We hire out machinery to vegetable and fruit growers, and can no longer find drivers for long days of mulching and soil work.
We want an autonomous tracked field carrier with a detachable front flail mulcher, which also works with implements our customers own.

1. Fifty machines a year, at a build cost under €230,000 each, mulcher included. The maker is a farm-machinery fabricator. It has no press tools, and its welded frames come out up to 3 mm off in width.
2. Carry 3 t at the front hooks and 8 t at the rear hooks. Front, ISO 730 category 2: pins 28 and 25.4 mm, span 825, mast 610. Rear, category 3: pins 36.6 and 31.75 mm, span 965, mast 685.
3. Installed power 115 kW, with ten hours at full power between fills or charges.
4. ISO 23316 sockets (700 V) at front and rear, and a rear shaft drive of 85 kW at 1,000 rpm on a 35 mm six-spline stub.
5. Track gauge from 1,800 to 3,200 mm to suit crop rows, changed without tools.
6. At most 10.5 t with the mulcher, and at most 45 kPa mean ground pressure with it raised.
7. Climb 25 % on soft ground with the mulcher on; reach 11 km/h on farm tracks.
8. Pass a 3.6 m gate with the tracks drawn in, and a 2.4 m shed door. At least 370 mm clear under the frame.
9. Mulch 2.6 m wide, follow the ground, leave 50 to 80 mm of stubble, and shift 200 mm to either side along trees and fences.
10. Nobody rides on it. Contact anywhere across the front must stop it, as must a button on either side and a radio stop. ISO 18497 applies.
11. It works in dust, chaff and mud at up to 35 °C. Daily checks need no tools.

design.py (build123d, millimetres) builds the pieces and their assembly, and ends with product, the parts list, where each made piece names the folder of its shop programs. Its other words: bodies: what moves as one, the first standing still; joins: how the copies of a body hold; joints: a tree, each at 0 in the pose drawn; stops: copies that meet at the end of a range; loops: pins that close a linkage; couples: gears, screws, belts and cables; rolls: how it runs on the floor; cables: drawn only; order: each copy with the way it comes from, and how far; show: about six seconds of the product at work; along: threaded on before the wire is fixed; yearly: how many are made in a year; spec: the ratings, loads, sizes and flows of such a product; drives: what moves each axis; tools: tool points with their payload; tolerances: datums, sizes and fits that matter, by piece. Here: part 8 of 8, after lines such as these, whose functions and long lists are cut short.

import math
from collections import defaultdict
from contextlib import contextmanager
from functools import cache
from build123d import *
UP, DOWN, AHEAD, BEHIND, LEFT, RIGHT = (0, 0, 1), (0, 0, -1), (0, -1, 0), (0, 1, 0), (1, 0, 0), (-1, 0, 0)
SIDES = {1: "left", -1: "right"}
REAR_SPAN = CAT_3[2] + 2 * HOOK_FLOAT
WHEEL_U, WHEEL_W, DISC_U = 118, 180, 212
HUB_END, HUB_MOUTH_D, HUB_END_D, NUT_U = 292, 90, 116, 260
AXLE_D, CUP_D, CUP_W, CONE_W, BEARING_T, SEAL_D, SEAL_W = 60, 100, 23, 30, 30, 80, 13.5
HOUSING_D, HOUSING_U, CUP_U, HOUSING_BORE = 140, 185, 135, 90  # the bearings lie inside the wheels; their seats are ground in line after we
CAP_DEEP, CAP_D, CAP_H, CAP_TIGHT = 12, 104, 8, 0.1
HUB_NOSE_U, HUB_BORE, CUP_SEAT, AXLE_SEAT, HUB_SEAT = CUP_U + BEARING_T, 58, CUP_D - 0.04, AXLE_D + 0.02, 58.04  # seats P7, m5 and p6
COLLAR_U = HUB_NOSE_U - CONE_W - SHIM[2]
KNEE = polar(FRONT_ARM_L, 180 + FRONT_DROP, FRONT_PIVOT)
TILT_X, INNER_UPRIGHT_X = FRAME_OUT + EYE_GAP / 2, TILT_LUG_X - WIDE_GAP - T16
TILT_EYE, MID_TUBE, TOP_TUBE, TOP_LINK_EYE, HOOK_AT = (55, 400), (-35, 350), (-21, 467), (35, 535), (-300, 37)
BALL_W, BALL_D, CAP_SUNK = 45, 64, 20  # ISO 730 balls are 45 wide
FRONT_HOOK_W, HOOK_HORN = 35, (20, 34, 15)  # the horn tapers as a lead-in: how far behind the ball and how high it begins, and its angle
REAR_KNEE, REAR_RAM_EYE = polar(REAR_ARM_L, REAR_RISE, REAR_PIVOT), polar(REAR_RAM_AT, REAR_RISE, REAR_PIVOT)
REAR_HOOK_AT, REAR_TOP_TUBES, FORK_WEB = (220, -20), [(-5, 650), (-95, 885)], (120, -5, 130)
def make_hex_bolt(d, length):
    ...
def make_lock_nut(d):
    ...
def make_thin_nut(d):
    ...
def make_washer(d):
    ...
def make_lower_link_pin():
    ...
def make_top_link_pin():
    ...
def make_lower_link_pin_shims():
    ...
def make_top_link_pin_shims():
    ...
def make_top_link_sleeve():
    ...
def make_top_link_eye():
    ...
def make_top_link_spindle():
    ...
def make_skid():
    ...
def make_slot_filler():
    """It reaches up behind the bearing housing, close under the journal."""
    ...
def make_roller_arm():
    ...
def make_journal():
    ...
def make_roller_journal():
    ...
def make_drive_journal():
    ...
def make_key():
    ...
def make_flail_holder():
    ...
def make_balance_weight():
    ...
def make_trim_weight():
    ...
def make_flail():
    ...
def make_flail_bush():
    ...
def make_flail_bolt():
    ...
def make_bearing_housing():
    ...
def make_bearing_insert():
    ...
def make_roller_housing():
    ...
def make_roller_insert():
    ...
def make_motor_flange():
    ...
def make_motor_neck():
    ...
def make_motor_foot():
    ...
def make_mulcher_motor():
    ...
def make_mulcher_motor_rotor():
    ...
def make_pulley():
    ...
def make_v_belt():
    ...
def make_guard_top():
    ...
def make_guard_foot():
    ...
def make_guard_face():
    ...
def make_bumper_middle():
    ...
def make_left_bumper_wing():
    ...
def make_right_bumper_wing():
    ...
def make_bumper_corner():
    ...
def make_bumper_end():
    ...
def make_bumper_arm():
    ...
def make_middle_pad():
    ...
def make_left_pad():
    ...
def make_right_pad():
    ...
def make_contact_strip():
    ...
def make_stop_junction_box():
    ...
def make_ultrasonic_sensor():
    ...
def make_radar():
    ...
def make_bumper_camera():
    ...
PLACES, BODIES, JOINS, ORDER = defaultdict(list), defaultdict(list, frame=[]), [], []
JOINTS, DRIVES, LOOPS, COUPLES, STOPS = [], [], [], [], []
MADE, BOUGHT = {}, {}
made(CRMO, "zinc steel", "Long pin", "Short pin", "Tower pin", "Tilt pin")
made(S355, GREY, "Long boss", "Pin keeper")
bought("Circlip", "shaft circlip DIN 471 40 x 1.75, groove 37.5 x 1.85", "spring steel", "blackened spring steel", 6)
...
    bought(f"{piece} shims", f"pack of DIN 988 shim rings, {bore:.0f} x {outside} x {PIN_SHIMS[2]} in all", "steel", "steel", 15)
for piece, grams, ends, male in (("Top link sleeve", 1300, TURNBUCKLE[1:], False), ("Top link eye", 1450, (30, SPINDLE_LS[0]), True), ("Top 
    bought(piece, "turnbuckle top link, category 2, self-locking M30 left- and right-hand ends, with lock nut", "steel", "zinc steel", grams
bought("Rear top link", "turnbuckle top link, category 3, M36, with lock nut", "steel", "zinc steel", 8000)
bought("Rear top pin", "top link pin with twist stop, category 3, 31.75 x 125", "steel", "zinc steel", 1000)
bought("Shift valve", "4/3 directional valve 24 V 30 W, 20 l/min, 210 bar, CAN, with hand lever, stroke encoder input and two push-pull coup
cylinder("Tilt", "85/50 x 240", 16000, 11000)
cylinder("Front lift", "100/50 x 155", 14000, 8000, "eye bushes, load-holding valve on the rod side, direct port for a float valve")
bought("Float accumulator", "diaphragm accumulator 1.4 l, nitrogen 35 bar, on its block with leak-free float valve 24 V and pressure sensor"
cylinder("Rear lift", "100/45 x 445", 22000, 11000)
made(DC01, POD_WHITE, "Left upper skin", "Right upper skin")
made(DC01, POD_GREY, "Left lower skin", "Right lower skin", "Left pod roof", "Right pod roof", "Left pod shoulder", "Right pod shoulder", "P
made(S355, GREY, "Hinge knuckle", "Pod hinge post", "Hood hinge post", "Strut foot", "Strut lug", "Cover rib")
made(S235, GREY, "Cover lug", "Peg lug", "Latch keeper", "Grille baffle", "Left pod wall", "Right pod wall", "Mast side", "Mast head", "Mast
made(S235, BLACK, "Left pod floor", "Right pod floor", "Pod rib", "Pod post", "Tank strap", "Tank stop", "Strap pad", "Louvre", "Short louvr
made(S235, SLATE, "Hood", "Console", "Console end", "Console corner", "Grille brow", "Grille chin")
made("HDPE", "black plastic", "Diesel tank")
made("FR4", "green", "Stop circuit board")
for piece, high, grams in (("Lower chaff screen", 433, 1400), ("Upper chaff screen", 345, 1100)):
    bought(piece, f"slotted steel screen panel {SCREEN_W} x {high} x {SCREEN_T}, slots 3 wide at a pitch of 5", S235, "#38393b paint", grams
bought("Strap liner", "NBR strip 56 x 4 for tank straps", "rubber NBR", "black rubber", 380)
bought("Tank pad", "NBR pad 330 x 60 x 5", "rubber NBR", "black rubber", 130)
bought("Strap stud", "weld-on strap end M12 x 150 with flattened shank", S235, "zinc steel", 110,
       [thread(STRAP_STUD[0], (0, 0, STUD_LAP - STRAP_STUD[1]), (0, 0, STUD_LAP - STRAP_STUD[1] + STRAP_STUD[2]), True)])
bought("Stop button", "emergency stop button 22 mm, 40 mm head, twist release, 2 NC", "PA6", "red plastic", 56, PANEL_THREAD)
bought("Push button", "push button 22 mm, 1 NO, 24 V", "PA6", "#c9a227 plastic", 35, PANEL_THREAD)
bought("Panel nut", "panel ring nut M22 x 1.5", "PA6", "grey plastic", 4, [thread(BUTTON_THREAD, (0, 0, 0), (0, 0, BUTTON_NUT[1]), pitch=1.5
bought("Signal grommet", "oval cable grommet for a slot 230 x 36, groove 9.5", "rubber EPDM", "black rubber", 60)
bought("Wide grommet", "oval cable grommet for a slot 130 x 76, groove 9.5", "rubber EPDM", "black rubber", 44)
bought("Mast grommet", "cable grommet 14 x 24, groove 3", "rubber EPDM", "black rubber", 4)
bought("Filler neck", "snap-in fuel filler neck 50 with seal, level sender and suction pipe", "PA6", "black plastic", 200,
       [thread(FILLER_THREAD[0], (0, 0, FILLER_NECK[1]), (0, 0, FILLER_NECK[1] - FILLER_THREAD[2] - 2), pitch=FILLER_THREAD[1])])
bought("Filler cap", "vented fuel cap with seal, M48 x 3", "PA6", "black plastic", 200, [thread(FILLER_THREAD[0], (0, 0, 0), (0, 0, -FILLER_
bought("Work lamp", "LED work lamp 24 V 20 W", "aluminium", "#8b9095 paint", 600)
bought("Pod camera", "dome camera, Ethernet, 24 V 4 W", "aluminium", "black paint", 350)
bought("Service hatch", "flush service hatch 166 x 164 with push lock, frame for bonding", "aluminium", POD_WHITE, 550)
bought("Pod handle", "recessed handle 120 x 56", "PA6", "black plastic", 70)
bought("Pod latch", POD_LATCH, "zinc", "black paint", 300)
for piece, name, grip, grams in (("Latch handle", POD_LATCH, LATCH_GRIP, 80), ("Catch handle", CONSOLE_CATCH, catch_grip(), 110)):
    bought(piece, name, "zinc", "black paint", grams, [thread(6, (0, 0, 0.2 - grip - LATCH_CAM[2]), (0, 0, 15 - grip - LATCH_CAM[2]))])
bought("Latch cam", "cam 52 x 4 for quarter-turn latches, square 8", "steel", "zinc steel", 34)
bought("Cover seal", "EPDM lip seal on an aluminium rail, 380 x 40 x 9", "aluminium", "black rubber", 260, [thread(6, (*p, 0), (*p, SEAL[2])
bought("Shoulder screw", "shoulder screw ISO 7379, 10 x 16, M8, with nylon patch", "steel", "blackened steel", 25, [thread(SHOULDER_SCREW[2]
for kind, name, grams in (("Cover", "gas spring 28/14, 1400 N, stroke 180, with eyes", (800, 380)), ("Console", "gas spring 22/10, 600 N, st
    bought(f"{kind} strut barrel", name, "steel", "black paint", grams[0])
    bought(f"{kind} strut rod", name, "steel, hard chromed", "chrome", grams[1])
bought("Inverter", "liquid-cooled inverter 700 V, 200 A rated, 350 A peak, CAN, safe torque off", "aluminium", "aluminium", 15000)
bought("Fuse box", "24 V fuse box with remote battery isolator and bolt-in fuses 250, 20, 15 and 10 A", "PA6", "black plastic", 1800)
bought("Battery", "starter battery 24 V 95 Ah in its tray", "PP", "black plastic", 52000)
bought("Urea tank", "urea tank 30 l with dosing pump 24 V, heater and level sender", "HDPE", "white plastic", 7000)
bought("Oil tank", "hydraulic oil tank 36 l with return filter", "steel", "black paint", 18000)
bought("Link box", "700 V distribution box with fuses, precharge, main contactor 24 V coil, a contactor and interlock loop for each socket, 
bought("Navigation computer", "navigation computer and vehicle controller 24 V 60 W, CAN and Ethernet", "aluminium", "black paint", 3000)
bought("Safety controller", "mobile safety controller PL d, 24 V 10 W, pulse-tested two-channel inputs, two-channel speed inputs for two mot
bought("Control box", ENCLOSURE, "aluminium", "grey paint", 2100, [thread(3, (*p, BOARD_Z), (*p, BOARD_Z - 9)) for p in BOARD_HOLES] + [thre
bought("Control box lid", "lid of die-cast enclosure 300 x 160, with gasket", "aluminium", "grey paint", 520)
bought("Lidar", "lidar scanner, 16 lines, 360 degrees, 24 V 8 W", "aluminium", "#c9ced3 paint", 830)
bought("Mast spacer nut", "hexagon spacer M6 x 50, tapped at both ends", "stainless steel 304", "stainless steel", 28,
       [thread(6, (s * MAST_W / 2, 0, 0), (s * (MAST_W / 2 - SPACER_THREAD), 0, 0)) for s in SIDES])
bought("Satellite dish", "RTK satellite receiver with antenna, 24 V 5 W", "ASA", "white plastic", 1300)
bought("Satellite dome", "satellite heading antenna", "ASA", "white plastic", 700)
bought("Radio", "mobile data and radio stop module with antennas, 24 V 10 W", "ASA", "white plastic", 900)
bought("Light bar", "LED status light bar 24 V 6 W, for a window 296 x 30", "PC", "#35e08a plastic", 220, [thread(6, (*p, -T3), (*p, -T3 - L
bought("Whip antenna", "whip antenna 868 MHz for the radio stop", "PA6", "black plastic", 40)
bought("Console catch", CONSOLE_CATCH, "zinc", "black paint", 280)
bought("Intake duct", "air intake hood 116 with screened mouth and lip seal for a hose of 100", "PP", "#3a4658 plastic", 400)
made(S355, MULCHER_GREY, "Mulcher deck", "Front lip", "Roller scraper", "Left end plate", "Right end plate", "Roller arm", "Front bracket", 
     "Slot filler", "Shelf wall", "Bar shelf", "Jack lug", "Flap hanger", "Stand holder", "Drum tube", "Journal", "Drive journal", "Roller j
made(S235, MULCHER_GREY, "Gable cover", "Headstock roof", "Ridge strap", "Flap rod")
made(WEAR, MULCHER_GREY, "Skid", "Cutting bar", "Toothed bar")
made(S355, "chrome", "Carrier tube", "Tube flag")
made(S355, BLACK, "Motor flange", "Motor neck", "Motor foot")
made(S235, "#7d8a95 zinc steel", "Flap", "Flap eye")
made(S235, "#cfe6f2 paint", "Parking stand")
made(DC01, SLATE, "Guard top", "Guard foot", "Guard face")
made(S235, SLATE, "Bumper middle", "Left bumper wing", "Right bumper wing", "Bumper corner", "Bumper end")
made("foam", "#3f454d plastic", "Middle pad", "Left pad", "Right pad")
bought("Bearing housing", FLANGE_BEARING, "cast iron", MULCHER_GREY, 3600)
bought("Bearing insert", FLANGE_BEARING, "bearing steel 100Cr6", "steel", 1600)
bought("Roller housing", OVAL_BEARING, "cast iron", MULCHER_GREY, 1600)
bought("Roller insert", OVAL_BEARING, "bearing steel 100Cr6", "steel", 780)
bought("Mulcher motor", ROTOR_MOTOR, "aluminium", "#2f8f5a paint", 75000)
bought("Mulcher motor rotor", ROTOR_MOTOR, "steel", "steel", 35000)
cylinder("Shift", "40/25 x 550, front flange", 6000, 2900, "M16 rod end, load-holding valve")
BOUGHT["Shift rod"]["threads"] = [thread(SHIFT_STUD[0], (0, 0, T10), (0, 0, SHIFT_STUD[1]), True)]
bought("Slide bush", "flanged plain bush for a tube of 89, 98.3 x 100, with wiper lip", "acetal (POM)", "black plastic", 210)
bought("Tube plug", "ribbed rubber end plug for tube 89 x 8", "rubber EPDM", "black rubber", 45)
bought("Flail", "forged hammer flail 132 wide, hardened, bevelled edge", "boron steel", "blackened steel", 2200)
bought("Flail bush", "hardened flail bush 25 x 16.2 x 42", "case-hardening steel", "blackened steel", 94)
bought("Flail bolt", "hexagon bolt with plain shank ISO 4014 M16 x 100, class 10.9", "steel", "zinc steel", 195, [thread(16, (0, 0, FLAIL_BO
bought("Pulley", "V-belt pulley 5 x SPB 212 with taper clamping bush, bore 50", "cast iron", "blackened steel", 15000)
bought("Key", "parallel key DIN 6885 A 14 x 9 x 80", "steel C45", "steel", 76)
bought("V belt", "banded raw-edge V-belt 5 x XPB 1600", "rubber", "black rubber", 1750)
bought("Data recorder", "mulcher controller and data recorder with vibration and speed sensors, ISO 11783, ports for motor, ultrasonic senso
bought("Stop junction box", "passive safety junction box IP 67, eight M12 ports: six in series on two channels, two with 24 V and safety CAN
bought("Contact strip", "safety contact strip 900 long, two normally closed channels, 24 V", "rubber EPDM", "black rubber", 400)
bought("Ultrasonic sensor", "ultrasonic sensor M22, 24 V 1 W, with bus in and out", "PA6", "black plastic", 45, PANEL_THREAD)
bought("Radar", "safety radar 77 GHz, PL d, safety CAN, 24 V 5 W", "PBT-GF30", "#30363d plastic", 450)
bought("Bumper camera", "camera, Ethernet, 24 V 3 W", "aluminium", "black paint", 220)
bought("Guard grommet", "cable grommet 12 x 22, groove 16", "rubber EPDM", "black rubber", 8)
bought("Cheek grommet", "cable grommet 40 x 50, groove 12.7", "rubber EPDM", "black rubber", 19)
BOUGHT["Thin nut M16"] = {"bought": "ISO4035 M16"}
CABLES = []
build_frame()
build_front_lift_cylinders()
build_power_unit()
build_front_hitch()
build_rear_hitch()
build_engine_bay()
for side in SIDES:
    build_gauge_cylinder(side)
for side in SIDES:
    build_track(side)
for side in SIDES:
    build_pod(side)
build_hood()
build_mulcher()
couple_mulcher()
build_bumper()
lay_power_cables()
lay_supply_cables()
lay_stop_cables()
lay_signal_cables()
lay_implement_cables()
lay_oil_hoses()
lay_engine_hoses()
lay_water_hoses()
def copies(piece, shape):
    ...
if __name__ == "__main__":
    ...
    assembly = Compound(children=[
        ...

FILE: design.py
        *copies("Drive journal", make_drive_journal()),  # Drive journal
        *copies("Journal", make_journal()),  # Journal
        *copies("Flail holder", make_flail_holder()),  # Flail holder
        *copies("Balance weight", make_balance_weight()),  # Balance weight
        *copies("Trim weight", make_trim_weight()),  # Trim weight
        *copies("Flail", make_flail()),  # Flail
        *copies("Flail bush", make_flail_bush()),  # Flail bush
        *copies("Flail bolt", make_flail_bolt()),  # Flail bolt
        *copies("Lock nut M16", make_lock_nut(16)),  # Lock nut M16
        *copies("Bearing housing", make_bearing_housing()),  # Bearing housing
        *copies("Bearing insert", make_bearing_insert()),  # Bearing insert
        *copies("Roller journal", make_roller_journal()),  # Roller journal
        *copies("Roller arm", make_roller_arm()),  # Roller arm
        *copies("Skid", make_skid()),  # Skid
        *copies("Slot filler", make_slot_filler()),  # Slot filler
        *copies("Roller housing", make_roller_housing()),  # Roller housing
        *copies("Roller insert", make_roller_insert()),  # Roller insert
        *copies("Mulcher motor", make_mulcher_motor()),  # Mulcher motor
        *copies("Mulcher motor rotor", make_mulcher_motor_rotor()),  # Mulcher motor rotor
        *copies("Motor flange", make_motor_flange()),  # Motor flange
        *copies("Motor neck", make_motor_neck()),  # Motor neck
        *copies("Motor foot", make_motor_foot()),  # Motor foot
        *copies("Hex bolt M12x40, thread lock", make_hex_bolt(12, 40)),  # Hex bolt M12x40, thread lock
        *copies("Washer M16", make_washer(16)),  # Washer M16
        *copies("Hex bolt M16x100", make_hex_bolt(16, 100)),  # Hex bolt M16x100
        *copies("Thin nut M16", make_thin_nut(16)),  # Thin nut M16
        *copies("Key", make_key()),  # Key
        *copies("Pulley", make_pulley()),  # Pulley
        *copies("V belt", make_v_belt()),  # V belt
        *copies("Guard top", make_guard_top()),  # Guard top
        *copies("Guard foot", make_guard_foot()),  # Guard foot
        *copies("Guard face", make_guard_face()),  # Guard face
        *copies("Lower link pin", make_lower_link_pin()),  # Lower link pin
        *copies("Lower link pin shims", make_lower_link_pin_shims()),  # Lower link pin shims
        *copies("Top link eye", make_top_link_eye()),  # Top link eye
        *copies("Top link sleeve", make_top_link_sleeve()),  # Top link sleeve
        *copies("Top link spindle", make_top_link_spindle()),  # Top link spindle
        *copies("Top link pin", make_top_link_pin()),  # Top link pin
        *copies("Top link pin shims", make_top_link_pin_shims()),  # Top link pin shims
        *copies("Bumper middle", make_bumper_middle()),  # Bumper middle
        *copies("Bumper arm", make_bumper_arm()),  # Bumper arm
        *copies("Left bumper wing", make_left_bumper_wing()),  # Left bumper wing
        *copies("Bumper corner", make_bumper_corner()),  # Bumper corner
        *copies("Bumper end", make_bumper_end()),  # Bumper end
        *copies("Right bumper wing", make_right_bumper_wing()),  # Right bumper wing
        *copies("Ultrasonic sensor", make_ultrasonic_sensor()),  # Ultrasonic sensor
        *copies("Stop junction box", make_stop_junction_box()),  # Stop junction box
        *copies("Contact strip", make_contact_strip()),  # Contact strip
        *copies("Middle pad", make_middle_pad()),  # Middle pad
        *copies("Radar", make_radar()),  # Radar
        *copies("Left pad", make_left_pad()),  # Left pad
        *copies("Bumper camera", make_bumper_camera()),  # Bumper camera
        *copies("Right pad", make_right_pad()),  # Right pad
        *copies("Hex bolt M16x50", make_hex_bolt(16, 50)),  # Hex bolt M16x50
    ])

product = {
    "name": "Autonomous tracked agricultural carrier robot with front flail mulcher",
    "yearly": 50,
    "pieces": {**MADE, **BOUGHT},
    "bodies": dict(BODIES),
    "joins": JOINS,
    "joints": JOINTS,
    "stops": STOPS,
    "loops": LOOPS,
    "couples": COUPLES,
    # The idlers roll on the belts, and the belts on the ground
    "rolls": {"along": list(AHEAD), "wheels": ROAD_WHEELS, "driven_by": "left rear idler"},
    "drives": DRIVES,
    "tolerances": {piece: {"general": "ISO 2768-mK", "features": [{"at": point, "size": size, "ra": 0.8} for point, size in seats]} for piece, seats in {
        "Axle": [([d / 2, 0, s * u], "js5") for d, u in ((AXLE_SEAT, COLLAR_U + 10), (HUB_SEAT, DISC_U)) for s in SIDES],
        "Axle housing": [([CUP_SEAT / 2, 0, s * (CUP_U + CUP_W / 2)], "JS7") for s in SIDES],
        "Hub cap": [([(HUB_MOUTH_D + CAP_TIGHT) / 2, 0, -CAP_DEEP / 2], "js7")],
        **{hub: [([HUB_BORE / 2, 0, (HUB_NOSE_U + NUT_U) / 2], "JS7"), ([HUB_MOUTH_D / 2, 0, HUB_END - CAP_DEEP / 2], "JS7"), ([SEAL_D / 2, 0, HOUSING_U - SEAL_W / 2], "js8")]
           for hub in ("Idler hub", "Roller hub")}}.items()},

    "tools": [{"on": "Left front hook-1", "at": [INNER_UPRIGHT_X - FRONT_HOOK_W / 2, KNEE[0] + HOOK_AT[0], KNEE[1] + HOOK_AT[1]], "payload_kg": 3000},
              {"on": "Rear hook-1", "at": [(REAR_SPAN + BALL_W) / 2, REAR_KNEE[0] + REAR_HOOK_AT[0], REAR_KNEE[1] + REAR_HOOK_AT[1]], "payload_kg": 8000}],
    # 700 V link, 165 A: generator > inverter 1 > link box (fuses, precharge, contactors, insulation monitor), on shielded 50 mm2 cores whose shields bond the cases. It feeds
    #   inverter 2 > PTO motor, 145 A and 213 A peak, 50 mm2; inverter 3 > left and inverter 4 > right track motor, 80 A each and 160 A peak, 25 mm2;
    #   front socket, 50 mm2 > mulcher motor with its own inverter, 90 A, 25 mm2; rear socket, 150 A, 50 mm2; cooler fan, 10 A; brake chopper and resistor, 40 A and 130 A for 5 s, 16 mm2.
    #   Each socket has a contactor of its own, which closes only while a plug closes its interlock pilot. Each motor's resolver is wired beside or inside its cable.
    # 24 V, battery and alternator, 100 A, through the isolator and fuse box; minus goes to the engine, and by a strap to the frame:
    #   250 A > starter, alternator and engine control unit, and from that the urea pump, 3 A, and the exhaust cleaner's sensors and dosing valve; 10 A > water pump, 6 A;
    #   20 A > the computer and its outputs, 12 A; 15 A > stop circuit board, 7 A, and from it the safety controller.
    # The safety controller tests two channels with pulses, each on a cable of its own: the right pod's stop button; the left pod's; the rear stop socket, or its blanking plug;
    #   the front stop socket > junction box > three contact strips, two bumper buttons and the belt guard's button. That cable also carries both radars' supply and safety bus.
    #   It also reads reset, start, the radio stop, and on the bus the computer's requests and watchdog.
    #   Each track motor's two-channel speed sensor shares the brake's cable to the board, and the board's cable to the safety controller.
    #   Unless the radars report a clear way, it holds the speed to what the bumper's foam can stop.
    #   With the front stop socket blanked it allows only creep speed, while the radio handset's enabling switch is held.
    #   It drives the board's relays. K1 and K2 feed the inverters' torque-off input, 0.1 A; the contactors' coils, 0.5 A; the valve coils, the float valves, the shift valve and the pump's dump valve, 3 A;
    #   the engine's run input, 0.2 A; and K3. K3 lifts the left and right brake, 1.1 A each, only while the computer asks to drive.
    # The computer feeds and reads, one cable each: safety controller; the inverters' bus, from inverter 4 to 1; tail lamps; rear socket's bus; the valve blocks' bus, and through them each
    #   cylinder's stroke encoder and each float valve and the shift valve; radio, antennas and light bars; lidar; left work lamp and camera; engine controller; the fan's speed input; fuel level sender;
    #   right work lamp; front socket's bus > data recorder > mulcher motor, camera, and the ultrasonic sensors, which only slow the robot down.
    # Oil, 210 bar, 85 l/min: tank > pump on the engine's auxiliary drive > right, left and rear valve block > lift, tilt, gauge and tension cylinders, and from the left block the shift valve > side shift cylinder; valve blocks > oil cooler > filter > tank.
    # Air: intake > cleaner > turbo > cooler > engine > exhaust cleaner. Water: engine > cooler; and a second circuit, cooler > inverters, brake resistor, generator and all four motors.
    "cables": CABLES,
    "order": ORDER,
    "show": [{"move": {"front lift": 24, "front tilt": -40, "rear lift": -30}, "seconds": 1},
             {"move": {"left gauge": 300, "right gauge": 300, "side shift": 300, "PTO": 360}, "seconds": 1},
             {"move": {"left gauge": 0, "right gauge": 0, "side shift": 0, "rear lift": 0, "mulcher motor": 360, "left tension": 3, "right tension": 3}, "seconds": 0.8},
             {"move": {"front lift": 0, "front tilt": 0, "mulcher motor": 1080, "left tension": 0, "right tension": 0}, "seconds": 0.8},
             {"move": {"left drive": 360, "right drive": 360, "mulcher motor": 4680, "PTO": 1080}, "seconds": 2.6, "steady": True}],
    "spec": {"grams": 9250000,  # 7800 kg tractor; the mulcher's 1300 and the bumper's 150 are estimates
             "watts": 115000},
}
